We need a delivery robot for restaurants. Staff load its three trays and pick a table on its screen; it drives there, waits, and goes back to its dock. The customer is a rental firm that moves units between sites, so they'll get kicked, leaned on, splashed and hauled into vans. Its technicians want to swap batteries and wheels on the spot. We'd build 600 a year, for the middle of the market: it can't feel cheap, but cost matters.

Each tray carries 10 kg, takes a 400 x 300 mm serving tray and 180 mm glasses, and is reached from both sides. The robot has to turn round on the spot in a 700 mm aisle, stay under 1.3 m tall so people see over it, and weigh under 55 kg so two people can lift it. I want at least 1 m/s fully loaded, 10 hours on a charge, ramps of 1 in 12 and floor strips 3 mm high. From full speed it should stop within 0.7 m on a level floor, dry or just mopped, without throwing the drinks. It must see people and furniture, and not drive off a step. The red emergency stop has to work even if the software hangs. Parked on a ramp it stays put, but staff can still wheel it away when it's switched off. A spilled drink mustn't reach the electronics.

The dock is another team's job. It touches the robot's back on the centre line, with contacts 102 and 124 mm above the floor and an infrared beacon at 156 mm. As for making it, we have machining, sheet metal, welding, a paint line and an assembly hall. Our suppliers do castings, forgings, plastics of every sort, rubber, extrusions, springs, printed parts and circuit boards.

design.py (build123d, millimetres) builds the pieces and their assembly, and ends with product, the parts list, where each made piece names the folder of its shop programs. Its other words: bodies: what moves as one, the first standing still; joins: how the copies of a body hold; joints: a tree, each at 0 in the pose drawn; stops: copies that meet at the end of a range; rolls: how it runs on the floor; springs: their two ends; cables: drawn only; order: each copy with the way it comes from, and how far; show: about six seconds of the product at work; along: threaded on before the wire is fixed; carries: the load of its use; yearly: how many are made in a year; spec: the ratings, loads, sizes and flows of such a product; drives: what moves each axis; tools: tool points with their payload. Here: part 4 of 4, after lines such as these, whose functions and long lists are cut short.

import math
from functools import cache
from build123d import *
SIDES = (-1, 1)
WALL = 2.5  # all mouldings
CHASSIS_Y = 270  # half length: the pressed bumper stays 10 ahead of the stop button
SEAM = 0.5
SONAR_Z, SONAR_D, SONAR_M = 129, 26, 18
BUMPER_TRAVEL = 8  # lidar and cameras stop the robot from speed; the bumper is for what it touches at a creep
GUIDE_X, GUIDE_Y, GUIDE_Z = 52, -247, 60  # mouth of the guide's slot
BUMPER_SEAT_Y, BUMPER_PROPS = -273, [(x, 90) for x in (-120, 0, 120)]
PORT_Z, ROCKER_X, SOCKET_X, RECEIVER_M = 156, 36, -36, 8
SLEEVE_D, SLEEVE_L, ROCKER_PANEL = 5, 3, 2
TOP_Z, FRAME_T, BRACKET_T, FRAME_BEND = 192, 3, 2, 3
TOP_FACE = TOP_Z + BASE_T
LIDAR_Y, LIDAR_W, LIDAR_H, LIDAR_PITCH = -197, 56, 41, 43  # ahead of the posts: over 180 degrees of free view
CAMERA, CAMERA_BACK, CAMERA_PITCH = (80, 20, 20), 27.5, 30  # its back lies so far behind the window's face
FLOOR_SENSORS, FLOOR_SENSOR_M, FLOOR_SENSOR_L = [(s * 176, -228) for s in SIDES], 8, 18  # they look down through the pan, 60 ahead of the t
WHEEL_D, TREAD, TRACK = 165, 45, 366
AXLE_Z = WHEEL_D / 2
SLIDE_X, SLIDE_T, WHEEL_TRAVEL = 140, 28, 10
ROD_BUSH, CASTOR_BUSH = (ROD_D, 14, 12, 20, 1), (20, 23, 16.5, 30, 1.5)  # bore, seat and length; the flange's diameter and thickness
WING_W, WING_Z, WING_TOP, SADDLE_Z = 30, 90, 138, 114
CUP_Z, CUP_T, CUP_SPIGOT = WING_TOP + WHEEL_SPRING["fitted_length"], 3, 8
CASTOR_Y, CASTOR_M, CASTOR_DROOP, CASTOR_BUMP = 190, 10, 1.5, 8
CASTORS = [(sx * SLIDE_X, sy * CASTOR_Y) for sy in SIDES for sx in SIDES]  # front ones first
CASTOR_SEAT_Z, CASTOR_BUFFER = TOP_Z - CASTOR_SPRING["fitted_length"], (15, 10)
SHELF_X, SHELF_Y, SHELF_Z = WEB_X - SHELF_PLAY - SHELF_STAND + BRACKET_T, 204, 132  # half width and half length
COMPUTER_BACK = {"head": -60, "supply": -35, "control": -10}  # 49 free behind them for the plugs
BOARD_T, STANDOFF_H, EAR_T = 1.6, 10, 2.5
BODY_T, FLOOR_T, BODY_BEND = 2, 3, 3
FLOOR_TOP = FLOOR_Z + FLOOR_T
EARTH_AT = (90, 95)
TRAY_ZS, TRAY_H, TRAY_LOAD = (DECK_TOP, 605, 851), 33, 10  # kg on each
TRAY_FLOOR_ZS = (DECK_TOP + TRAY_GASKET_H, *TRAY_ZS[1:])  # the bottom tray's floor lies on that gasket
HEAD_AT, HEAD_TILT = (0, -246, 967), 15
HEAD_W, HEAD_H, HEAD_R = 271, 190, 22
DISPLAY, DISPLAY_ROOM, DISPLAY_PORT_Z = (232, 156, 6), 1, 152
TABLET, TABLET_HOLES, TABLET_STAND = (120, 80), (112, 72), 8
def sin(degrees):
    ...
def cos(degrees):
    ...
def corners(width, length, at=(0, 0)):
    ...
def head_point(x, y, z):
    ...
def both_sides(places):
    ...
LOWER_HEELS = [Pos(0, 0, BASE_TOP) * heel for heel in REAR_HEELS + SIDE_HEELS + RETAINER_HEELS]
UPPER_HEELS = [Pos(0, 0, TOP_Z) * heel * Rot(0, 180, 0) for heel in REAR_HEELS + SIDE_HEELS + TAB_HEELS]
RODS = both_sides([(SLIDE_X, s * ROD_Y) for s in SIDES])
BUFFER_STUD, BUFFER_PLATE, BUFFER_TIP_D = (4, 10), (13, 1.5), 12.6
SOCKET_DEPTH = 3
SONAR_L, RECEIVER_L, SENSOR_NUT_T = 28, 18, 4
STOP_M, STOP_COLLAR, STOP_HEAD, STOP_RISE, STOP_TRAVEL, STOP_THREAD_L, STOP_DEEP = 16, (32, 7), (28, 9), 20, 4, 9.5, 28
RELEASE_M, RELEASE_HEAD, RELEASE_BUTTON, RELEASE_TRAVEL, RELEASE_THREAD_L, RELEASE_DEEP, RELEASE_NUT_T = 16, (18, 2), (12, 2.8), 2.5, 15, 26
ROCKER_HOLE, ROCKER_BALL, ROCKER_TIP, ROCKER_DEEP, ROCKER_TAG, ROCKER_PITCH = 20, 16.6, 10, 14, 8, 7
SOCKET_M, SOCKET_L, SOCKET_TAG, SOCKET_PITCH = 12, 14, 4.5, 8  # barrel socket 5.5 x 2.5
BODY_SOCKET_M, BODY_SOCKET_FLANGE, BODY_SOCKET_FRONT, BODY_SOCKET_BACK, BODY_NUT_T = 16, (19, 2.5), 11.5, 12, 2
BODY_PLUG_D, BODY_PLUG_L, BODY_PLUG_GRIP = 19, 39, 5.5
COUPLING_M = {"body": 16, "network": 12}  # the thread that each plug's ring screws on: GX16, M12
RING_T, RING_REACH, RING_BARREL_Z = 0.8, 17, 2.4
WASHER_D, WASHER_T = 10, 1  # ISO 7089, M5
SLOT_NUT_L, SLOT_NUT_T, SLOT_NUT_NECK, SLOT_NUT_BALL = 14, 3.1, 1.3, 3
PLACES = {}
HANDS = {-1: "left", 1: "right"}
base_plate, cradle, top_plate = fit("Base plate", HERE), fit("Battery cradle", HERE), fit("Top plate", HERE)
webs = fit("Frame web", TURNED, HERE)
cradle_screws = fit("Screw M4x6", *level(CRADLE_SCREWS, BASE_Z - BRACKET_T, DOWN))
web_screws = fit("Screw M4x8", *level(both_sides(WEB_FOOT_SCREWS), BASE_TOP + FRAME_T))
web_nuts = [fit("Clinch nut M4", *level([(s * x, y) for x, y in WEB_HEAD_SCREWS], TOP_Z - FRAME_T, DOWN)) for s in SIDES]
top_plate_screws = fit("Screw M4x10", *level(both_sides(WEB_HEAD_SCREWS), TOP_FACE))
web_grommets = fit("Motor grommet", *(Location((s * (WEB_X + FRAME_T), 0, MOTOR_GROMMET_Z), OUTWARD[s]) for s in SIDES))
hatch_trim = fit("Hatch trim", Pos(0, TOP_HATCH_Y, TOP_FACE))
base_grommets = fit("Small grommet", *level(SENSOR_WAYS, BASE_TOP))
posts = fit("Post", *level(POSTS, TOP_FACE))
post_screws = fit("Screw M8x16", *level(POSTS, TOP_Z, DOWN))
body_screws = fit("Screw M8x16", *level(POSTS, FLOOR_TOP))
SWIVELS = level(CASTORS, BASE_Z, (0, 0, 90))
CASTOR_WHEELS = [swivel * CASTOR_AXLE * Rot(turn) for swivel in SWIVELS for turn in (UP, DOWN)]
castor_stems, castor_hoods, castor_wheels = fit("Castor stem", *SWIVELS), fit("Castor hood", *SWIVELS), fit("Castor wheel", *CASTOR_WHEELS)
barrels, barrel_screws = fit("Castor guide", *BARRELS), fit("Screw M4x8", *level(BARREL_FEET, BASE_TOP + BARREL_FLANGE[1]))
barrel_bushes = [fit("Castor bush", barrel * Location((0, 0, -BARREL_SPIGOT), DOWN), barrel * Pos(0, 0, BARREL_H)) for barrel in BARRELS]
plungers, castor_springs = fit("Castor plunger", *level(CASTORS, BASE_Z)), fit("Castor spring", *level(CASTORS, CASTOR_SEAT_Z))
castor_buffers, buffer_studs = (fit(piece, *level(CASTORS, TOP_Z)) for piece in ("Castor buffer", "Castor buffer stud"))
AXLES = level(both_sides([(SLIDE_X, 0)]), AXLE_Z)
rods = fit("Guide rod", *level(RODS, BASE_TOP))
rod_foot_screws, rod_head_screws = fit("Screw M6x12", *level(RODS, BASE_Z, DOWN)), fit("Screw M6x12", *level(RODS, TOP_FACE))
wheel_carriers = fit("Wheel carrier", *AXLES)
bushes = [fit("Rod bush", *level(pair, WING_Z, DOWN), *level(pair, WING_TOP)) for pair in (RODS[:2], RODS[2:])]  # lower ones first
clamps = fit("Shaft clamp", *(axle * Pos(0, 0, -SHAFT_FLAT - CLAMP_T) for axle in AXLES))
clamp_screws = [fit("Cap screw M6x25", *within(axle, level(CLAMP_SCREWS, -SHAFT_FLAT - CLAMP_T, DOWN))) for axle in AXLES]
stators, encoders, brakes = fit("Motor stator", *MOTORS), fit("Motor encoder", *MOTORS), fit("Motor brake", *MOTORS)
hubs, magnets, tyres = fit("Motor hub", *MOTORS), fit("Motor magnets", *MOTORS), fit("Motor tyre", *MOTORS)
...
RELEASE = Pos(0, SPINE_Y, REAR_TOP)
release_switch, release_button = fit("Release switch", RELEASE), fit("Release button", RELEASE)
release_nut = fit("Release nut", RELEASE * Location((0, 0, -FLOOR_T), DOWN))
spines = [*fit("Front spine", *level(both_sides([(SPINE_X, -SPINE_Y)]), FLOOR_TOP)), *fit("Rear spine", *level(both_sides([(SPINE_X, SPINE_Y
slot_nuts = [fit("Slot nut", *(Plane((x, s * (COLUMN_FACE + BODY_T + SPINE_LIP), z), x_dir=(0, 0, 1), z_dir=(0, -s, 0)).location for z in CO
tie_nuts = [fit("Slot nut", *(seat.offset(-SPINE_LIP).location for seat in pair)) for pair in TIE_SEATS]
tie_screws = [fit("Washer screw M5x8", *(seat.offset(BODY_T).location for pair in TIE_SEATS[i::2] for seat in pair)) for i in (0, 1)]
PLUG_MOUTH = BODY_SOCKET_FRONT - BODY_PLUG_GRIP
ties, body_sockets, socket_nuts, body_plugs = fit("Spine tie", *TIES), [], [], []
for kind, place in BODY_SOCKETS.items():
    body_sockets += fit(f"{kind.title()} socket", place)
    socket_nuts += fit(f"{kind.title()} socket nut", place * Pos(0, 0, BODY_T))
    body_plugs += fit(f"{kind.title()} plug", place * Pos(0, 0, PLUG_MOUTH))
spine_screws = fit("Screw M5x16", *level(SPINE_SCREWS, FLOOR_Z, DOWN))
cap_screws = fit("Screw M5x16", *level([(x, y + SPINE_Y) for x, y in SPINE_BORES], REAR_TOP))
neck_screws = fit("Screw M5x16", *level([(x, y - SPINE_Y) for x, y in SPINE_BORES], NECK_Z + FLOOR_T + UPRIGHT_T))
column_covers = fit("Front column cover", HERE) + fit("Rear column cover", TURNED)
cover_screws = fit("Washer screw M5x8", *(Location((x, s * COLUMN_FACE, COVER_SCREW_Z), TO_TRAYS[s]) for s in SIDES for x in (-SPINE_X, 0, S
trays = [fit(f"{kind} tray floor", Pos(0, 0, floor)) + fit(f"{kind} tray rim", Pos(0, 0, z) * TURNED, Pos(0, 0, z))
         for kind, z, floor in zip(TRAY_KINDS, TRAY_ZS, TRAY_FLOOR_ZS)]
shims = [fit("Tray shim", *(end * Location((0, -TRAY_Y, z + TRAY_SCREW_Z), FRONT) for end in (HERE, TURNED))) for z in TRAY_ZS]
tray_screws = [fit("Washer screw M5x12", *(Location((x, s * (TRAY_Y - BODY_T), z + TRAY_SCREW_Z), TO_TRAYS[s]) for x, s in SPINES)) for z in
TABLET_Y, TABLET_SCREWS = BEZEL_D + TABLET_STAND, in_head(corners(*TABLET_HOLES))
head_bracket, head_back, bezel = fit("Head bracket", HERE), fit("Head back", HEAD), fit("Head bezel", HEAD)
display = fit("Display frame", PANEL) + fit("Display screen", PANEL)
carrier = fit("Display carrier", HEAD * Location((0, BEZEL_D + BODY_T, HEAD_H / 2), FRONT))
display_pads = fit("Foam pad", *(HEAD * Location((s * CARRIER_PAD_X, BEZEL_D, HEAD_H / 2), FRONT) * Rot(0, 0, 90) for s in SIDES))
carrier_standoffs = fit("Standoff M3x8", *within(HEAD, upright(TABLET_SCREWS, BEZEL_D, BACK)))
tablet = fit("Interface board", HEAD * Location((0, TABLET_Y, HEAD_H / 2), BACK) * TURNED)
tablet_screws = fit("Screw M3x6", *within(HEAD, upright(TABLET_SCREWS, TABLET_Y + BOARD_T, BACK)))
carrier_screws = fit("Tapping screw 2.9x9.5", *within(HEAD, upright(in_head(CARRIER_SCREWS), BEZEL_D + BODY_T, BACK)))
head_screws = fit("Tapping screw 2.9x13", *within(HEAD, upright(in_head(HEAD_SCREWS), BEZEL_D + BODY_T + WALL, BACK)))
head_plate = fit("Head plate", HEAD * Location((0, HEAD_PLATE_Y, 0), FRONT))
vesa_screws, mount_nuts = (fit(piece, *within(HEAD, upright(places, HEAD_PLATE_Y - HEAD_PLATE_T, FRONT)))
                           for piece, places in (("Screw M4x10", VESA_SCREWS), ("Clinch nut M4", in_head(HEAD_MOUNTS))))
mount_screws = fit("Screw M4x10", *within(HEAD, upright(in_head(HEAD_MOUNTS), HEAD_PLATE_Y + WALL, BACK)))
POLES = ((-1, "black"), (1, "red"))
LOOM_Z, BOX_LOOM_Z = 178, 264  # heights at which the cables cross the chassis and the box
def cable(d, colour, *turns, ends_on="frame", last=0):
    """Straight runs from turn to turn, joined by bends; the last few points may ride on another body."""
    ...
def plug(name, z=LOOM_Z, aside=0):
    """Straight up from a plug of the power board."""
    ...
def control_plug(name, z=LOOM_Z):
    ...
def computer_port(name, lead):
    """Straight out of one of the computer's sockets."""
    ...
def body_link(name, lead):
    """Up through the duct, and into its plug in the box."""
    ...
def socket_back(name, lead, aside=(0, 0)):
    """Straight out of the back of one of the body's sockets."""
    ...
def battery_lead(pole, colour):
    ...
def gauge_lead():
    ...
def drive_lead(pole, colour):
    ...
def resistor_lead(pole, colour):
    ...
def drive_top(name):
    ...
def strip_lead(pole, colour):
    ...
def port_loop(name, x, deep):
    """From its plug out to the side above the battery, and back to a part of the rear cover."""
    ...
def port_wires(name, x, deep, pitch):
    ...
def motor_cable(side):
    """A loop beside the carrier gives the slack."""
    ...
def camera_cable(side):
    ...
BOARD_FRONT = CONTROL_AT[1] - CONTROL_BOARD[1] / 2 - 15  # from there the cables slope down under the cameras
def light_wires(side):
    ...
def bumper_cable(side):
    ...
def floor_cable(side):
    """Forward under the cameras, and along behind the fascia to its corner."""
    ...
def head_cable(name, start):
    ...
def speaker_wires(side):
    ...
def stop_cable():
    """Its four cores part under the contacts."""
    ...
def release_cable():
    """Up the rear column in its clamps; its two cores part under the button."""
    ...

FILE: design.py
def earth_lead():
    (x, y), z = EARTH_AT, FLOOR_TOP + RING_BARREL_Z
    return cable(2, "green", *socket_back("body", 30, (4, 2)), (x, y - RING_REACH - 25, z), (x, y - RING_REACH, z))


def signal_cables():
    network, supply, serial = (computer_port(name, 40) for name in COMPUTER_BACK)
    display_y, sonar_y = TABLET_Y + BOARD_T + 1.5, -SHELF_Y - 9
    return [
        cable(3, "black", *port_loop("receiver", 0, RECEIVER_L)),
        cable(6, "grey", *plug("link"), *control_plug("link")[::-1]),
        cable(3, "violet", *control_plug("can", LOOM_Z + 4), *drive_top("can")),
        cable(3, "yellow", *plug("quick stop", LOOM_Z + 4), *drive_top("quick stop")),
        cable(3, "blue", *plug("brakes", LOOM_Z + 4), *drive_top("brakes")),
        cable(3.5, "black", *supply, (*supply[1][:2], LOOM_Z), *plug("computer")[::-1]),
        cable(3, "grey", *serial, (*serial[1][:2], 172), *control_plug("computer", 172)[::-1]),
        cable(3, "black", *computer_port("lidar", 18), (0, LIDAR_Y, LOOM_Z), (0, LIDAR_Y, TOP_FACE + SOCKET_DEPTH)),
        cable(3, "black", *control_plug("sonar", 172), (27, BOARD_FRONT, 172), (0, sonar_y, SONAR_Z + 21), (0, sonar_y, SONAR_Z), (0, SONAR_L - CHASSIS_Y, SONAR_Z)),
        cable(4, "grey", *network, (*network[1][:2], LOOM_Z), *body_link("network", 24)),
        cable(7, "black", *plug("body"), *body_link("body", 40)),
        head_cable("network", socket_back("network", 20)),
        head_cable("supply", socket_back("body", 24, (0, -3.5))),
        cable(1, "orange", *(head_point(0, y, z) for y, z in ((WALL + DISPLAY[2], DISPLAY_PORT_Z), (display_y, DISPLAY_PORT_Z), (display_y, (HEAD_H + TABLET[1]) / 2)))),
    ]


# ---------------------------------------------------------------- order of assembly

ABOVE, BELOW, AHEAD, BEHIND = (0, 0, 1), (0, 0, -1), (0, -1, 0), (0, 1, 0)
HEAD_AHEAD, HEAD_BEHIND = (0, -cos(HEAD_TILT), sin(HEAD_TILT)), (0, cos(HEAD_TILT), -sin(HEAD_TILT))


def first(names):
    return {"put": list(names)}


def put(names, way, travel):
    return {"put": list(names), "from": list(way), "travel": travel}


def drive_in(names, travel=20):
    """Screws, nuts and the like come along their own +z; those that face the same way go in one step."""
    steps = {}
    for name in names:
        piece, number = name.rsplit("-", 1)
        way = Plane(PLACES[piece][int(number) - 1]).z_dir
        steps.setdefault(tuple(round(v, 6) + 0 for v in way), []).append(name)
    return [put(alike, way, travel) for way, alike in steps.items()]


def group(name, way, travel, *steps):
    return [{"group": name, "steps": list(steps)}, put([f"@{name}"], way, travel)]


def web_unit(i):
    return group(f"{HANDS[SIDES[i]]} web unit", ABOVE, 130, first([webs[i]]), *drive_in(web_nuts[i]))


def bracket_units(first_one, count, way):
    units = range(first_one, first_one + count)
    steps = [step for i in units for step in group(f"cover bracket {i + 1}", way, 30, first([cover_brackets[i]]), *drive_in([bracket_nuts[i]], 10))]
    return steps + drive_in([screw for i in units for screw in bracket_screws[i]])


def carrier_unit(i):
    """Both rods stand in the carrier's bushes while their screws are drawn, so that it sets their pitch and slides free."""
    pair = slice(2 * i, 2 * i + 2)
    return group(f"{HANDS[SIDES[i]]} carrier unit", ABOVE, 130, first([wheel_carriers[i]]), *drive_in(bushes[i]), put(rods[pair], ABOVE, 70), put(droop_buffers[pair], BELOW, 20))


def barrel_unit(i):
    return group(f"castor guide {i + 1}", ABOVE, 20, first([barrels[i]]), *drive_in(barrel_bushes[i]))


def motor_unit(i):
    return put([stators[i], encoders[i], brakes[i], hubs[i], magnets[i], tyres[i], *hub_bearings[i]], BELOW, 170)


def camera_unit(i):
    return group(f"{HANDS[SIDES[i]]} camera unit", BELOW, 40, first([camera_brackets[i]]), *drive_in([cameras[i]]), *drive_in(camera_screws[i]))


def guide_unit(i):
    return group(f"{HANDS[SIDES[i]]} guide unit", BEHIND, 40, first([guides[i]]), put([sensors[i]], BELOW, 20), *drive_in(sensor_screws[i]))


def spine_unit(i):
    return group(f"spine {i + 1}", (SIDES[i % 2], 0, 0), 20, first([spines[i]]), put(slot_nuts[i] + tie_nuts[i], ABOVE, 700))

def side_frame(i):
    """A front and a rear spine are screwed to their tie on the bench, and lowered into the open columns."""
    return group(f"{HANDS[SIDES[i]]} side frame", ABOVE, 740, first([ties[i]]), *spine_unit(i), *spine_unit(i + 2), *drive_in(tie_screws[i]),
                 put([body_sockets[i]], (SIDES[i], 0, 0), 20), *drive_in([socket_nuts[i]]))


def stay_unit(i):
    return group(f"stay {i + 1}", (BEHIND, AHEAD)[i], 50, first([stays[i]]), *drive_in([stay_nuts[i]], 10))


def tray_unit(i):
    """It slides in from the right, a little high, and is set down."""
    floor, left, right = trays[i]
    return [{"group": f"tray {i + 1}", "steps": [first([floor]), put([left], (-1, 0, 0), 250), put([right], (1, 0, 0), 250)]},
            {"put": [f"@tray {i + 1}"], "path": [[0, 0, 3], [470, 0, 0]]}, put(shims[i], ABOVE, 40), *drive_in(tray_screws[i])]


# Screws in metal threads have a nylon locking patch, which isn't drawn
ORDER = [
    first(base_plate), *drive_in(base_grommets + floor_sensors), *drive_in(floor_sensor_nuts), *bracket_units(0, len(LOWER_HEELS), ABOVE),
    put(cradle, BELOW, 20), *drive_in(cradle_screws),
    *(step for i in range(len(CASTORS)) for step in barrel_unit(i)), *drive_in(barrel_screws), put(plungers, ABOVE, 80), put(castor_springs, ABOVE, 40),
    *carrier_unit(0), *carrier_unit(1), *drive_in(rod_foot_screws),
    put(wheel_springs, ABOVE, 60), put(bump_buffers, ABOVE, 50), put(cups, ABOVE, 30), put(cup_clips, AHEAD, 25),
    *web_unit(0), *web_unit(1), *drive_in(web_screws), *drive_in(web_grommets, 10),
    *group("top unit", ABOVE, 50, first(top_plate), put(posts + lidar + hatch_trim, ABOVE, 20), *drive_in(post_screws + lidar_screws), put(castor_buffers + buffer_studs, BELOW, 20),
           *camera_unit(0), *camera_unit(1), *drive_in(hanger_screws), *bracket_units(len(LOWER_HEELS), len(UPPER_HEELS), BELOW)),
    *drive_in(top_plate_screws + rod_head_screws),
    # the two leads for the body are drawn through the duct
    *group("lid unit", ABOVE, 60, first(top_cover), put(lid_seal, BELOW, 20)), *drive_in(lid_screws),
    *group("body unit", ABOVE, 40, first(body_floor), *drive_in(floor_nuts), put(skirts, BELOW, 20), put(end_panels, ABOVE, 20), put(box_sides, ABOVE, 140),
           put(front_sides, BEHIND, 50), put(rear_sides, AHEAD, 50), *stay_unit(0), *stay_unit(1), put(cable_clamps[0], BEHIND, 50), put(cable_clamps[1], AHEAD, 50),
           put([*stop_collar, *stop_button], AHEAD, 20), *drive_in(stop_nut), put(stop_contacts, BEHIND, 40), *side_frame(0), *side_frame(1), *drive_in(spine_screws),
           *group("cap unit", ABOVE, 40, first(caps[1:]), put(release_switch + release_button, ABOVE, 40), *drive_in(release_nut, 40)), *drive_in(cap_screws),
           put(pillars + speakers + earth_ring, ABOVE, 130), *drive_in(pillar_screws + speaker_screws + earth_screw),
           put(deck, ABOVE, 620), *drive_in(deck_screws)),
    *drive_in(body_screws, 150), *drive_in(body_plugs, 15),
    put(column_covers[:1], BEHIND, 20), put(column_covers[1:], AHEAD, 20), *drive_in(cover_screws),
    {"put": deck_sealant, "in_place": "poured"}, put(tray_gasket, ABOVE, 20), *tray_unit(0), *tray_unit(1), *tray_unit(2),
    *group("neck unit", ABOVE, 40, first(caps[:1]), put(neck_trim, ABOVE, 20)), put(head_bracket, ABOVE, 40), *drive_in(neck_screws),
    *group("plate unit", HEAD_AHEAD, 20, first(head_plate), *drive_in(mount_nuts)), *drive_in(vesa_screws), put(head_back, HEAD_BEHIND, 70), *drive_in(mount_screws),
    *group("display unit", HEAD_AHEAD, 40, first(bezel), put(display, HEAD_BEHIND, 20),
           *group("carrier unit", HEAD_BEHIND, 20, first(carrier), put(carrier_standoffs + display_pads, HEAD_AHEAD, 20), put(tablet, HEAD_BEHIND, 20), *drive_in(tablet_screws)),
           *drive_in(carrier_screws)),
    *drive_in(head_screws, 50),
    # all that follows comes off again with the top cover and the body in place; the shelf's leads are plugged in from the open front and through the webs
    *group("shelf unit", BEHIND, 460, first(shelf), *drive_in(case_nuts), put(shelf_standoffs, BELOW, 20), put(shelf_stands[0], (1, 0, 0), 20), put(shelf_stands[1], (-1, 0, 0), 20),
           put(computer + servo_drive + resistor + boards, ABOVE, 20), *drive_in(case_screws + board_screws)),
    *drive_in(shelf_screws),
    *group("fascia unit", AHEAD, 70, first(fascia), put(windows, BEHIND, 20), put(light_guides, BEHIND, 30), put(light_boards, BEHIND, 20), *drive_in(light_screws),
           *drive_in(sonar, 40), *drive_in(sonar_nut, 40), *group("bracket unit", BEHIND, 30, first(fascia_bracket), *drive_in(foot_nuts)), *drive_in(fascia_screws)),
    *drive_in(foot_screws + tab_screws),
    *group("bumper unit", AHEAD, 80, first(bumper), *drive_in(bumper_inserts), put(bumper_springs, BEHIND, 30), *guide_unit(0), *guide_unit(1), *drive_in(bumper_pins, 80)),
    *drive_in(guide_screws, 30), put(belly_pan, BELOW, 80), *drive_in(pan_screws, 50),
    put(castor_stems + castor_hoods + castor_wheels, BELOW, 70), motor_unit(0), motor_unit(1), put(clamps, BELOW, 60), *drive_in(clamp_screws[0] + clamp_screws[1], 70),
    put(side_panels[:1], (-1, 0, 0), 40), put(side_panels[1:], (1, 0, 0), 40), *drive_in(side_screws, 30),
    put(battery, BEHIND, 330), *group("retainer unit", BEHIND, 40, first(retainer), put(battery_pad, AHEAD, 20)), *drive_in(retainer_screws),
    # last, once the battery and the cover's own leads are plugged in and the fuses set
    *group("rear unit", BEHIND, 50, first(rear_cover), put(sleeves, BEHIND, 20), put(strips, BEHIND, 20), *drive_in(strip_screws + ports, 30), *drive_in(rings),
           *drive_in(strip_nuts + port_nuts), put(power_switch + rocker, BEHIND, 30)),
    *drive_in(rear_screws, 30),
]

# ---------------------------------------------------------------- product

GREY, BLACK, FRAME_PAINT = "#d4d4d6 paint", "#141414 plastic", "dark grey paint"
STEEL, SHEET, PLATE, BAR, PROFILE = "mild steel S235", "aluminium 5052-H32", "aluminium 6061-T6", "free-cutting steel 11SMnPb30", "aluminium 6063-T6"
PITCHES = {3: 0.5, 4: 0.7, 5: 0.8, 6: 1, 8: 1.25, 10: 1.5, 12: 1, 16: 1, 18: 1}
HUB_MOTOR = "hub servo motor 6.5 inch, 24 V 160 W, 8 N m, with encoder, Hall sensors and spring-applied brake 4 N m (24 V, 8 W to open, 3 W to hold)"
CASTOR = "twin-wheel equipment castor, 60 mm wheels with soft TPU treads, ball bearings in wheels and swivel, threaded stem M10 x 15, 50 kg"
BODY_SOCKET_NAMES = {"body": "GX16-8 circular {}, 8 poles, keyed, 5 A", "network": "M12 D-coded Ethernet {}"}
STOP_SWITCH = "emergency stop for a 16 mm hole, latching, twist to release, 2 NC contacts 24 V 3 A"
RELEASE_SWITCH, CASTOR_STOP = "panel push button 16 mm, momentary, flush, 3 A, IP65", "rubber foot with stud 15 x 10, M4 x 10, 9 kg"
FLOOR_SENSOR = "infrared floor sensor M8, 5 V 20 mA, NPN, on while the floor is within 100 mm, with nut and lead"
SPONGE_STRIP = "self-adhesive strip of closed-cell EPDM sponge 5 x 4, {} long"
ROCKER = "round rocker switch, hole 20, on-off, 10 A 250 V"
TOUCH_DISPLAY = "touch display 10.1 inch, 1920 x 1200, 3.3 V 4 W"
SONAR, RECEIVER, SOCKET = "ultrasonic sensor M18, 12 V 0.3 W, with nut", "infrared docking receiver M8, 5 V, with nut", "DC panel socket 5.5 x 2.5, 30 V 6 A, with nut"


def thread(d, start, end, male=False):
    return {"male": male, "d": d, "pitch": PITCHES[d], "from": list(start), "to": list(end)}


def tapped(d, places, depth):
    return [thread(d, (x, y, 0), (x, y, depth)) for x, y in places]


def bought(name, material, finish, grams, *threads):
    return {"bought": name, "material": material, "finish": finish, "grams": grams, **({"threads": list(threads)} if threads else {})}


def stem(d, length):
    return thread(d, (0, 0, 0), (0, 0, -length), male=True)


def panel_nut(name, d, grams, high=SENSOR_NUT_T):
    return bought(name, "brass C360", "nickel", grams, *tapped(d, [(0, 0)], high))


def body_connector(kind):
    socket, coupling = BODY_SOCKET_NAMES[kind].format("panel socket for a 16 mm hole, with nut"), COUPLING_M[kind]
    threads = [thread(d, (0, 0, start), (0, 0, end), male=True) for d, start, end in ((BODY_SOCKET_M, 0, PLUG_MOUTH - SEAM), (coupling, PLUG_MOUTH - SEAM, BODY_SOCKET_FRONT))]
    return {f"{kind.title()} socket": bought(socket, "brass C360", "nickel", 11, *threads),
            f"{kind.title()} socket nut": panel_nut(socket, BODY_SOCKET_M, 1.3, BODY_NUT_T),
            f"{kind.title()} plug": bought(BODY_SOCKET_NAMES[kind].format("cable plug"), "zinc", "nickel", 24, *tapped(coupling, [(0, 0)], BODY_PLUG_GRIP))}


MADE = {
    (STEEL, FRAME_PAINT): ["Base plate", "Top plate", "Frame web", "Battery cradle", "Head bracket"],
    (STEEL, "zinc steel"): ["Electronics shelf", "Fascia bracket", "Camera bracket", "Cover bracket", "Battery retainer"],
    ("structural steel S355", "zinc steel"): ["Shaft clamp"],
    (PLATE, "aluminium"): ["Wheel carrier", "Castor guide", "Castor plunger", "Spring cup", "Deck pillar"],
    ("stainless steel 303", "stainless steel"): ["Guide rod"],
    (PROFILE, "aluminium"): ["Front spine", "Rear spine"],
    (BAR, "blackened steel"): ["Post"],
    (SHEET, GREY): ["Body floor", "Front panel", "Rear panel", "Box side", "Left column side", "Right column side", "Rear column side", "Column stay", "Neck plate", "Column cap", "Deck",
                    "Body skirt", "Front column cover", "Rear column cover", "Bottom tray floor", "Bottom tray rim", "Upper tray floor", "Upper tray rim"],
    (SHEET, "aluminium"): ["Display carrier", "Head plate", "Spine tie", "Tray shim"],
    ("ABS", BLACK): ["Fascia", "Rear cover", "Top cover", "Belly pan"],
    ("ABS", "#1c1c1c plastic"): ["Bumper"],
    ("ABS", "#d4d4d6 plastic"): ["Side panel", "Head bezel", "Head back"],
    ("PC", "#19c8ff plastic"): ["Left light guide", "Right light guide"],
    ("acrylic", "#181818 plastic"): ["Camera window"],
    ("acetal (POM)", BLACK): ["Bumper guide"],
    ("rubber NBR", "black rubber"): ["Droop buffer", "Bump buffer"],
    ("foam", "black rubber"): ["Foam pad"],
    ("spring steel", "spring steel"): ["Wheel spring", "Castor spring", "Bumper spring"],
    ("brass C260", "nickel"): ["Charging strip"],
    ("FR4", "green plastic"): ["Power board", "Control board", "Left light board", "Right light board"],
}
STANDARD = {"Screw": "ISO7380", "Cap screw": "ISO4762", "Countersunk screw": "ISO10642", "Tapping screw": "TAPPING", "E-clip": "DIN6799", "Lock nut": "ISO10511",
            "Clinch nut": "CLINCH", "Standoff": "STANDOFF", "Insert": "INSERT"}
STAINLESS = {"material": "stainless steel 304", "finish": "stainless steel"}  # for the screws that spills and mop water reach
PIECES = {
    **{name: {"folder": name.lower().replace(" ", "_"), "material": material, "finish": finish} for (material, finish), names in MADE.items() for name in names},
    **{name: {"bought": f"{STANDARD[kind]} {size}", **(STAINLESS if kind in ("Screw", "Countersunk screw") else {})}
       for name in PLACES for kind, _, size in [name.rpartition(" ")] if kind in STANDARD},
    "Bumper screw": bought("shoulder screw 6 x 60, M5, ISO 7379, 12.9", "alloy steel 42CrMo4", "blackened steel", 17, stem(5, 9.5)),
    **{name: bought("flanged plain bush {} x {} x {}, flange {}, plastic".format(*size), "PA6", "dark grey plastic", grams)
       for name, size, grams in (("Rod bush", ROD_BUSH, 0.94), ("Castor bush", CASTOR_BUSH, 3.06))},
    "Castor buffer": bought(CASTOR_STOP, "rubber", "black rubber", 1.53),
    "Castor buffer stud": bought(CASTOR_STOP, STEEL, "zinc steel", 2.39, thread(BUFFER_STUD[0], (0, 0, 0), (0, 0, BUFFER_STUD[1]), male=True)),
    "Slot nut": bought("slot nut with spring ball, self-holding, for profile 20, slot 6, M5, steel", STEEL, "zinc steel", 3.5, thread(5, (0, 0, SLOT_NUT_NECK), (0, 0, -SLOT_NUT_T))),
    **body_connector("body"), **body_connector("network"),
    **{f"Washer screw M5x{length}": bought(f"button head screw M5 x {length} with captive washer, A2", *STAINLESS.values(), 2.8, stem(5, length - WASHER_T)) for length in (8, 12)},
    "Lid seal": bought(SPONGE_STRIP.format(1810), "foam", "black rubber", 5),
    "Tray gasket": bought(SPONGE_STRIP.format(1410), "foam", "black rubber", 4),
    "Deck sealant": bought("neutral-cure silicone sealant, food-safe, light grey, 4 ml", "silicone", "#d4d4d6 plastic", 4),
    "Contact sleeve": bought("brass spacer 5 x 3.2 x 3, nickel-plated", "brass C360", "nickel", 0.3),
    "Cable clamp": bought("self-adhesive flat cable clamp, nylon, for a bundle 42 x 4.5", "PA6", "white plastic", 2),
    "Edge trim": bought("rubber edge trim for 3 mm sheet, 95 long", "rubber", "black rubber", 1),
    "Motor grommet": bought("split strain-relief grommet for a 20 mm hole, 6 mm cable, 3 mm panel", "rubber", "black rubber", 3),
    "Hatch trim": bought("rubber edge trim for 4 mm sheet, 1040 long", "rubber", "black rubber", 25),
    "Small grommet": bought("push-in rubber grommet for a 12 mm hole, bore 7, 4 mm panel", "rubber", "black rubber", 1),
    "Ring terminal": bought("ring terminal M3, 1.5 to 2.5 mm2, insulated", "copper", "tin", 1),
    "Motor stator": bought(HUB_MOTOR, STEEL, "steel", 1300),
    "Motor brake": bought(HUB_MOTOR, STEEL, "zinc steel", 430),
    "Motor encoder": bought(HUB_MOTOR, "FR4", "green plastic", 15),
    "Motor hub": bought(HUB_MOTOR, "aluminium A380", "black paint", 520),
    "Motor magnets": bought(HUB_MOTOR, STEEL, "nickel", 210),
    "Motor bearing": bought(HUB_MOTOR, "bearing steel 100Cr6", "steel", 39),
    "Motor tyre": bought(HUB_MOTOR, "TPU", "black rubber", 310),
    "Castor stem": bought(CASTOR, STEEL, "zinc steel", 25, thread(CASTOR_M, (0, 0, 0), (0, 0, 15), male=True)),
    "Castor hood": bought(CASTOR, "PA6", BLACK, 40),
    "Castor wheel": bought(CASTOR, "TPU", "black rubber", 45),
    "Battery": bought("lithium iron phosphate battery pack 25.6 V 27 Ah, 40 A, with protection board, thermistor and charge counter, read over CAN", "ABS", "blue plastic", 6450),
    "Navigation computer": bought("fanless navigation computer 12 V 15 W, with inertial unit", PROFILE, "dark grey paint", 420),
    "Servo drive": bought("dual servo drive 24 V, 2 x 15 A, 30 A peak, CAN, with quick-stop input, brake chopper and a terminal for the motors' brakes", PROFILE, "black paint", 380),
    "Brake resistor": bought("aluminium-clad brake resistor 5 ohm 50 W, with leads", PROFILE, "aluminium", 35),
    "Lidar": bought("single-plane lidar 905 nm, 25 m, 5 V 2 W", "PC", BLACK, 130, *tapped(3, corners(LIDAR_PITCH, LIDAR_PITCH), 6)),
    "Depth camera": bought("depth camera 80 x 20 x 20, field 91 x 66 degrees, USB, 5 V 2 W", PROFILE, "black paint", 48, *tapped(3, both_sides([(CAMERA_PITCH / 2, 0)]), 6)),
    "Floor sensor": bought(FLOOR_SENSOR, "PC", BLACK, 3, stem(FLOOR_SENSOR_M, FLOOR_SENSOR_L)),
    "Floor sensor nut": panel_nut(FLOOR_SENSOR, FLOOR_SENSOR_M, 2),
    "Sonar": bought(SONAR, "PA6", "#050505 plastic", 16, stem(SONAR_M, SONAR_L)),
    "Sonar nut": panel_nut(SONAR, SONAR_M, 5),
    "Dock receiver": bought(RECEIVER, "PC", BLACK, 3, stem(RECEIVER_M, RECEIVER_L)),
    "Dock receiver nut": panel_nut(RECEIVER, RECEIVER_M, 2),
    "Charge socket": bought(SOCKET, "brass C360", "nickel", 8, stem(SOCKET_M, SOCKET_L)),
    "Charge socket nut": panel_nut(SOCKET, SOCKET_M, 2),
    "Speaker": bought("boxed speaker 4 ohm 5 W", "ABS", BLACK, 70),
    "Display frame": bought(TOUCH_DISPLAY, "PC", "#050505 plastic", 240),
    "Display screen": bought(TOUCH_DISPLAY, "glass", "white plastic", 140),
    "Interface board": bought("Android interface board 12 V 8 W, with amplifier, Wi-Fi and Ethernet", "FR4", "green plastic", 85),
    "Stop collar": bought(STOP_SWITCH, "PA6", "white plastic", 8, stem(STOP_M, STOP_THREAD_L)),
    "Stop button": bought(STOP_SWITCH, "PA6", "#dc1414 plastic", 7),
    "Stop nut": panel_nut(STOP_SWITCH, STOP_M, 4),
    "Stop contacts": bought(STOP_SWITCH, "PA6", BLACK, 9),
    "Release switch": bought(RELEASE_SWITCH, *STAINLESS.values(), 13.7, stem(RELEASE_M, RELEASE_THREAD_L)),
    "Release button": bought(RELEASE_SWITCH, *STAINLESS.values(), 2.3),
    "Release nut": panel_nut(RELEASE_SWITCH, RELEASE_M, 2.4, RELEASE_NUT_T),
    "Bumper sensor": bought("slot photo sensor 24 x 18 x 6, gap 6, 5 to 24 V 15 mA, NPN, on when lit, with lead", "PC", BLACK, 3),
    "Power switch": bought(ROCKER, "PA6", BLACK, 4),
    "Power rocker": bought(ROCKER, "PA6", BLACK, 1),
}

SLIDES, WHEELS = ([f"{HANDS[s]} {body}" for s in SIDES] for body in ("carrier", "wheel"))
PLUNGERS, SWIVEL_NAMES = ([f"{'front' if y < 0 else 'rear'} {'left' if x < 0 else 'right'} {body}" for x, y in CASTORS] for body in ("plunger", "castor"))
ROLLERS = [f"{castor} wheel {n}" for castor in SWIVEL_NAMES for n in (1, 2)]


def joint(name, kind, on, at, axis, **more):
    return {"name": name, "type": kind, "on": on, "moves": name, "at": list(at), "axis": list(axis), **more}


def joined(names, to, how):
    return [[name, to, how] for name in names]


product = {
    "name": "Three-tray restaurant delivery robot",
    "yearly": 600,
    "pieces": PIECES,
    "bodies": {
        "frame": base_plate,
        **{SLIDES[i]: [wheel_carriers[i], clamps[i], stators[i], encoders[i], brakes[i], *bushes[i], *clamp_screws[i]] for i in (0, 1)},
        **{name: list(pair) for name, pair in zip(PLUNGERS, zip(plungers, castor_stems))},
        **{WHEELS[i]: [hubs[i], magnets[i], tyres[i], *hub_bearings[i]] for i in (0, 1)},
        **{name: [copy] for name, copy in zip(SWIVEL_NAMES + ROLLERS, castor_hoods + castor_wheels)},
        "bumper": bumper + bumper_inserts + bumper_pins,
        "stop button": stop_button,
        "release button": release_button,
        "power rocker": rocker,
    },
    "joins": [
        *joined(end_panels + box_sides + skirts, *body_floor, "weld"),
        *(seam for panel in end_panels for seam in joined(box_sides, panel, "weld")),
        *joined(front_sides + stays[:1], end_panels[0], "weld"), *joined(rear_sides + stays[1:], end_panels[1], "weld"),
        *(seam for floor, left, right in trays for seam in ([left, floor, "weld"], [right, floor, "weld"], [left, right, "weld"])),
        # self-clinching parts flow the sheet into their knurls; drawn at the hole's size
        *joined(case_nuts + shelf_standoffs + shelf_stands[0] + shelf_stands[1], *shelf, "press"), *joined(foot_nuts, *fascia_bracket, "press"), *joined(floor_nuts, *body_floor, "press"),
        *joined(carrier_standoffs, *carrier, "press"), *joined(mount_nuts, *head_plate, "press"), *(seat for nuts, web in zip(web_nuts, webs) for seat in joined(nuts, web, "press")),
        *([nut, bracket, "press"] for nut, bracket in zip(bracket_nuts + stay_nuts, cover_brackets + stays)),
        *joined(bumper_inserts, *bumper, "press"),  # knurled, and melted in
        # bushes are sold oversize; drawn as fitted
        *(seat for pressed, housing in zip(bushes + barrel_bushes, wheel_carriers + barrels) for seat in joined(pressed, housing, "press")),
        *([stator, clamp, "clamp"] for stator, clamp in zip(stators, clamps)),
        *([buffer, rod, "press"] for buffer, rod in zip(droop_buffers + bump_buffers, rods + rods)),
        # double-sided tape, or the pads', strips' and clamps' own adhesive
        [display[0], *bezel, "glue"], *joined(windows + light_guides, *fascia, "glue"), *joined(battery_pad, *retainer, "glue"), *joined(display_pads, *carrier, "glue"),
        *(pad for clamped, panel in zip(cable_clamps, end_panels) for pad in joined(clamped, panel, "glue")),
        *joined(lid_seal, *top_cover, "glue"), *joined(deck_sealant + tray_gasket, *deck, "glue"),
        *([grommet, panel, "snap"] for grommet, panel in zip(web_grommets + hatch_trim + neck_trim, webs + top_plate + caps[:1])),
        *joined(base_grommets, *base_plate, "snap"),
        *joined(power_switch, *rear_cover, "snap"),
    ],
    "joints": [
        # the floor holds each wheel against its springs, as drawn when the robot is empty; it rises on a sill and sinks in a hollow
        *(joint(slide, "slide", "frame", axle.position, ABOVE, range=[-WHEEL_TRAVEL, WHEEL_TRAVEL], holds_by="load") for slide, axle in zip(SLIDES, AXLES)),
        *(joint(plunger, "slide", "frame", place.position, ABOVE, range=[-CASTOR_DROOP, CASTOR_BUMP], holds_by="load") for plunger, place in zip(PLUNGERS, SWIVELS)),
        *(joint(wheel, "hinge", slide, (s * TRACK / 2, 0, AXLE_Z), (1, 0, 0)) for wheel, slide, s in zip(WHEELS, SLIDES, SIDES)),
        *(joint(castor, "hinge", on, place.position, ABOVE) for castor, on, place in zip(SWIVEL_NAMES, PLUNGERS, SWIVELS)),
        *(joint(roller, "hinge", SWIVEL_NAMES[n // 2], place.position, (1, 0, 0)) for n, (roller, place) in enumerate(zip(ROLLERS, CASTOR_WHEELS))),
        joint("bumper", "slide", "frame", (GUIDE_X, GUIDE_Y, GUIDE_Z), BEHIND, range=[0, BUMPER_TRAVEL]),  # it also rocks 2 degrees in its slots
        joint("stop button", "slide", "frame", STOP.position, BEHIND, range=[0, STOP_TRAVEL], holds_by=stop_button + stop_collar),
        joint("release button", "slide", "frame", RELEASE.position, BELOW, range=[0, RELEASE_TRAVEL], holds_by=release_button + release_switch),
        joint("power rocker", "hinge", "frame", POWER_SWITCH.position, (-1, 0, 0), range=[0, 2 * ROCKER_TIP], holds_by=rocker + power_switch),
    ],
    "stops": [
        *({"joint": SLIDES[i], "at": at, "between": [bushes[i][end], buffers[2 * i]]}
          for i in (0, 1) for at, end, buffers in ((-WHEEL_TRAVEL, 0, droop_buffers), (WHEEL_TRAVEL, 2, bump_buffers))),
        *({"joint": name, "at": at, "between": [plungers[i], other]}
          for i, name in enumerate(PLUNGERS) for at, other in ((-CASTOR_DROOP, barrel_bushes[i][1]), (CASTOR_BUMP, castor_buffers[i]))),
        {"joint": "bumper", "at": 0, "between": [bumper_pins[0], guides[0]]},
        {"joint": "bumper", "at": BUMPER_TRAVEL, "between": [*bumper, guides[0]]},
        {"joint": "stop button", "at": STOP_TRAVEL, "between": stop_button + stop_collar},
        {"joint": "release button", "at": RELEASE_TRAVEL, "between": release_button + release_switch},
    ],
    "springs": [
        *({"copy": spring, "from": [SLIDES[x > 0], [x, y, WING_TOP]], "to": ["frame", [x, y, CUP_Z]]} for spring, (x, y) in zip(wheel_springs, RODS)),
        *({"copy": spring, "from": [plunger, [*at, CASTOR_SEAT_Z]], "to": ["frame", [*at, TOP_Z]]} for spring, plunger, at in zip(castor_springs, PLUNGERS, CASTORS)),
        *({"copy": spring, "from": ["frame", [x, GUIDE_Y, z]], "to": ["bumper", [x, BUMPER_SEAT_Y, z]]} for spring, (x, z) in zip(bumper_springs, GUIDES)),
    ],
    "rolls": {"along": list(AHEAD), "wheels": [list(pair) for pair in zip(WHEELS + ROLLERS, tyres + castor_wheels)]},
    # speed is the motors' own; the drive limits the robot to 1.2 m/s, and stops it on a ramp of 1.5 m/s2, which the tyres grip and drinks bear.
    # Over floor that the cameras haven't seen, as after a start or a turn on the spot, it creeps at 0.14 m/s: from that, bumper and floor sensors stop it in time
    "drives": [{"joint": wheel, "by": [stator, hub], "rated": 8, "peak": 15, "speed": 1200, "brake": True} for wheel, stator, hub in zip(WHEELS, stators, hubs)],

    "tools": [{"on": tray[0], "at": [0, 0, z + BODY_T], "payload_kg": TRAY_LOAD} for tray, z in zip(trays, TRAY_FLOOR_ZS)],
    "carries": [{"on": tray[:1], "newtons": 10 * TRAY_LOAD} for tray in trays],
    # Rails
    #   battery 25.6 V, 40 A: two 6 mm2 leads to the power board and its 40 A fuse; its charge counter and thermistor are read over CAN, by the violet lead
    #   drives 25.6 V, 28 A rated, 36 A peak: from the drive relay (40 A; it breaks 30 A at 30 V DC), two 4 mm2 leads to the servo drive;
    #     a second relay first charges the drive through a diode and 10 ohm, and the control board reads this rail, so it finds a welded contact
    #   brakes 25.6 V, 0.7 A to open and 0.25 A to hold: from the 5 A fuse, ahead of the power switch, by a blue cable to the servo drive's terminal;
    #     the brake relay closes their return together with the drive relay, and so does the release button while it is held
    #   12 V, 3 A, twice: step-down converters behind a 5 A fuse and the power switch; one for the computer, one for head, control board, sonar, lights and coils;
    #     the control board shuts both down by a latch on the power board, which the power switch resets
    #   5 V, 2 A: from the computer's USB ports to lidar and cameras; 5 V and 3.3 V, 0.2 A: regulators on the control board
    #   charge 29.2 V, 6 A: the socket, or the strips through the charge relay; 10 A fuse and two blocking diodes side by side; 1.5 mm2 leads;
    #     the control board reads strips and socket, and a charger's voltage locks the drive relay out
    #   ground: the frame by the power board's plated hole, the body by the green lead
    #   body: two keyed plugs under the deck's hatch; one has 12 V, both stop contacts, the release button and the green lead, the other Ethernet
    # Motors, sensors and switches
    #   each hub motor with encoder, Hall sensors and brake: one channel of the servo drive; 6 mm cable through the hollow shaft; slowed electrically,
    #     into the battery or, if that takes nothing, into the brake resistor; unpowered, its phases are open and its springs apply the brake:
    #   release button: blue cable down the rear column; with it the robot is wheeled by hand, though it be switched off or stopped;
    #     it switches itself off with a tenth of the charge left for this, and a charger in the socket feeds the brakes too
    #   servo drive: CAN from the control board; control board: serial line to the computer, link cable to the power board
    #   stop button: yellow four-core cable; one contact is wired to the drive's quick-stop input, which brakes with no software, and the control board reads it;
    #     the other starts a timer on the power board, which drops drive, precharge and brake relays after 1.5 s and keeps them off while the button is latched
    #   bumper sensors, floor sensors, sonar, light boards: control board, each on its own plug; docking receiver: power board, then the link
    #   lidar and depth cameras: USB to the computer
    #   interface board: 12 V and Ethernet up the front column; it drives the display by a flat cable, and the two speakers
    "cables": [
        *(lead(pole, colour) for lead in (battery_lead, drive_lead, resistor_lead, strip_lead) for pole, colour in POLES),
        *(run(side) for run in (motor_cable, camera_cable, bumper_cable, floor_cable) for side in SIDES),
        *(wire for run in (light_wires, speaker_wires) for side in SIDES for wire in run(side)),
        *port_wires("socket", SOCKET_X, SOCKET_L + SOCKET_TAG, SOCKET_PITCH), *port_wires("switch", ROCKER_X, WALL - ROCKER_PANEL + ROCKER_DEEP + ROCKER_TAG, ROCKER_PITCH),
        gauge_lead(), earth_lead(), *stop_cable(), *release_cable(), *signal_cables(),
    ],
    "order": ORDER,
    "show": [
        {"light": True, "seconds": 0.5},
        {"move": {"roll": 700}, "seconds": 2},
        {"move": {"bumper": BUMPER_TRAVEL}, "seconds": 0.5},
        {"move": {"bumper": 0, **{castor: 180 for castor in SWIVEL_NAMES}}, "seconds": 0.8},
        {"move": {"roll": 0}, "seconds": 2},
        {"move": {"stop button": STOP_TRAVEL}, "seconds": 0.4},
    ],
    "spec": {"grams": 47000, "volts": 25.6, "watts": 61, "run_hours": 10},
}
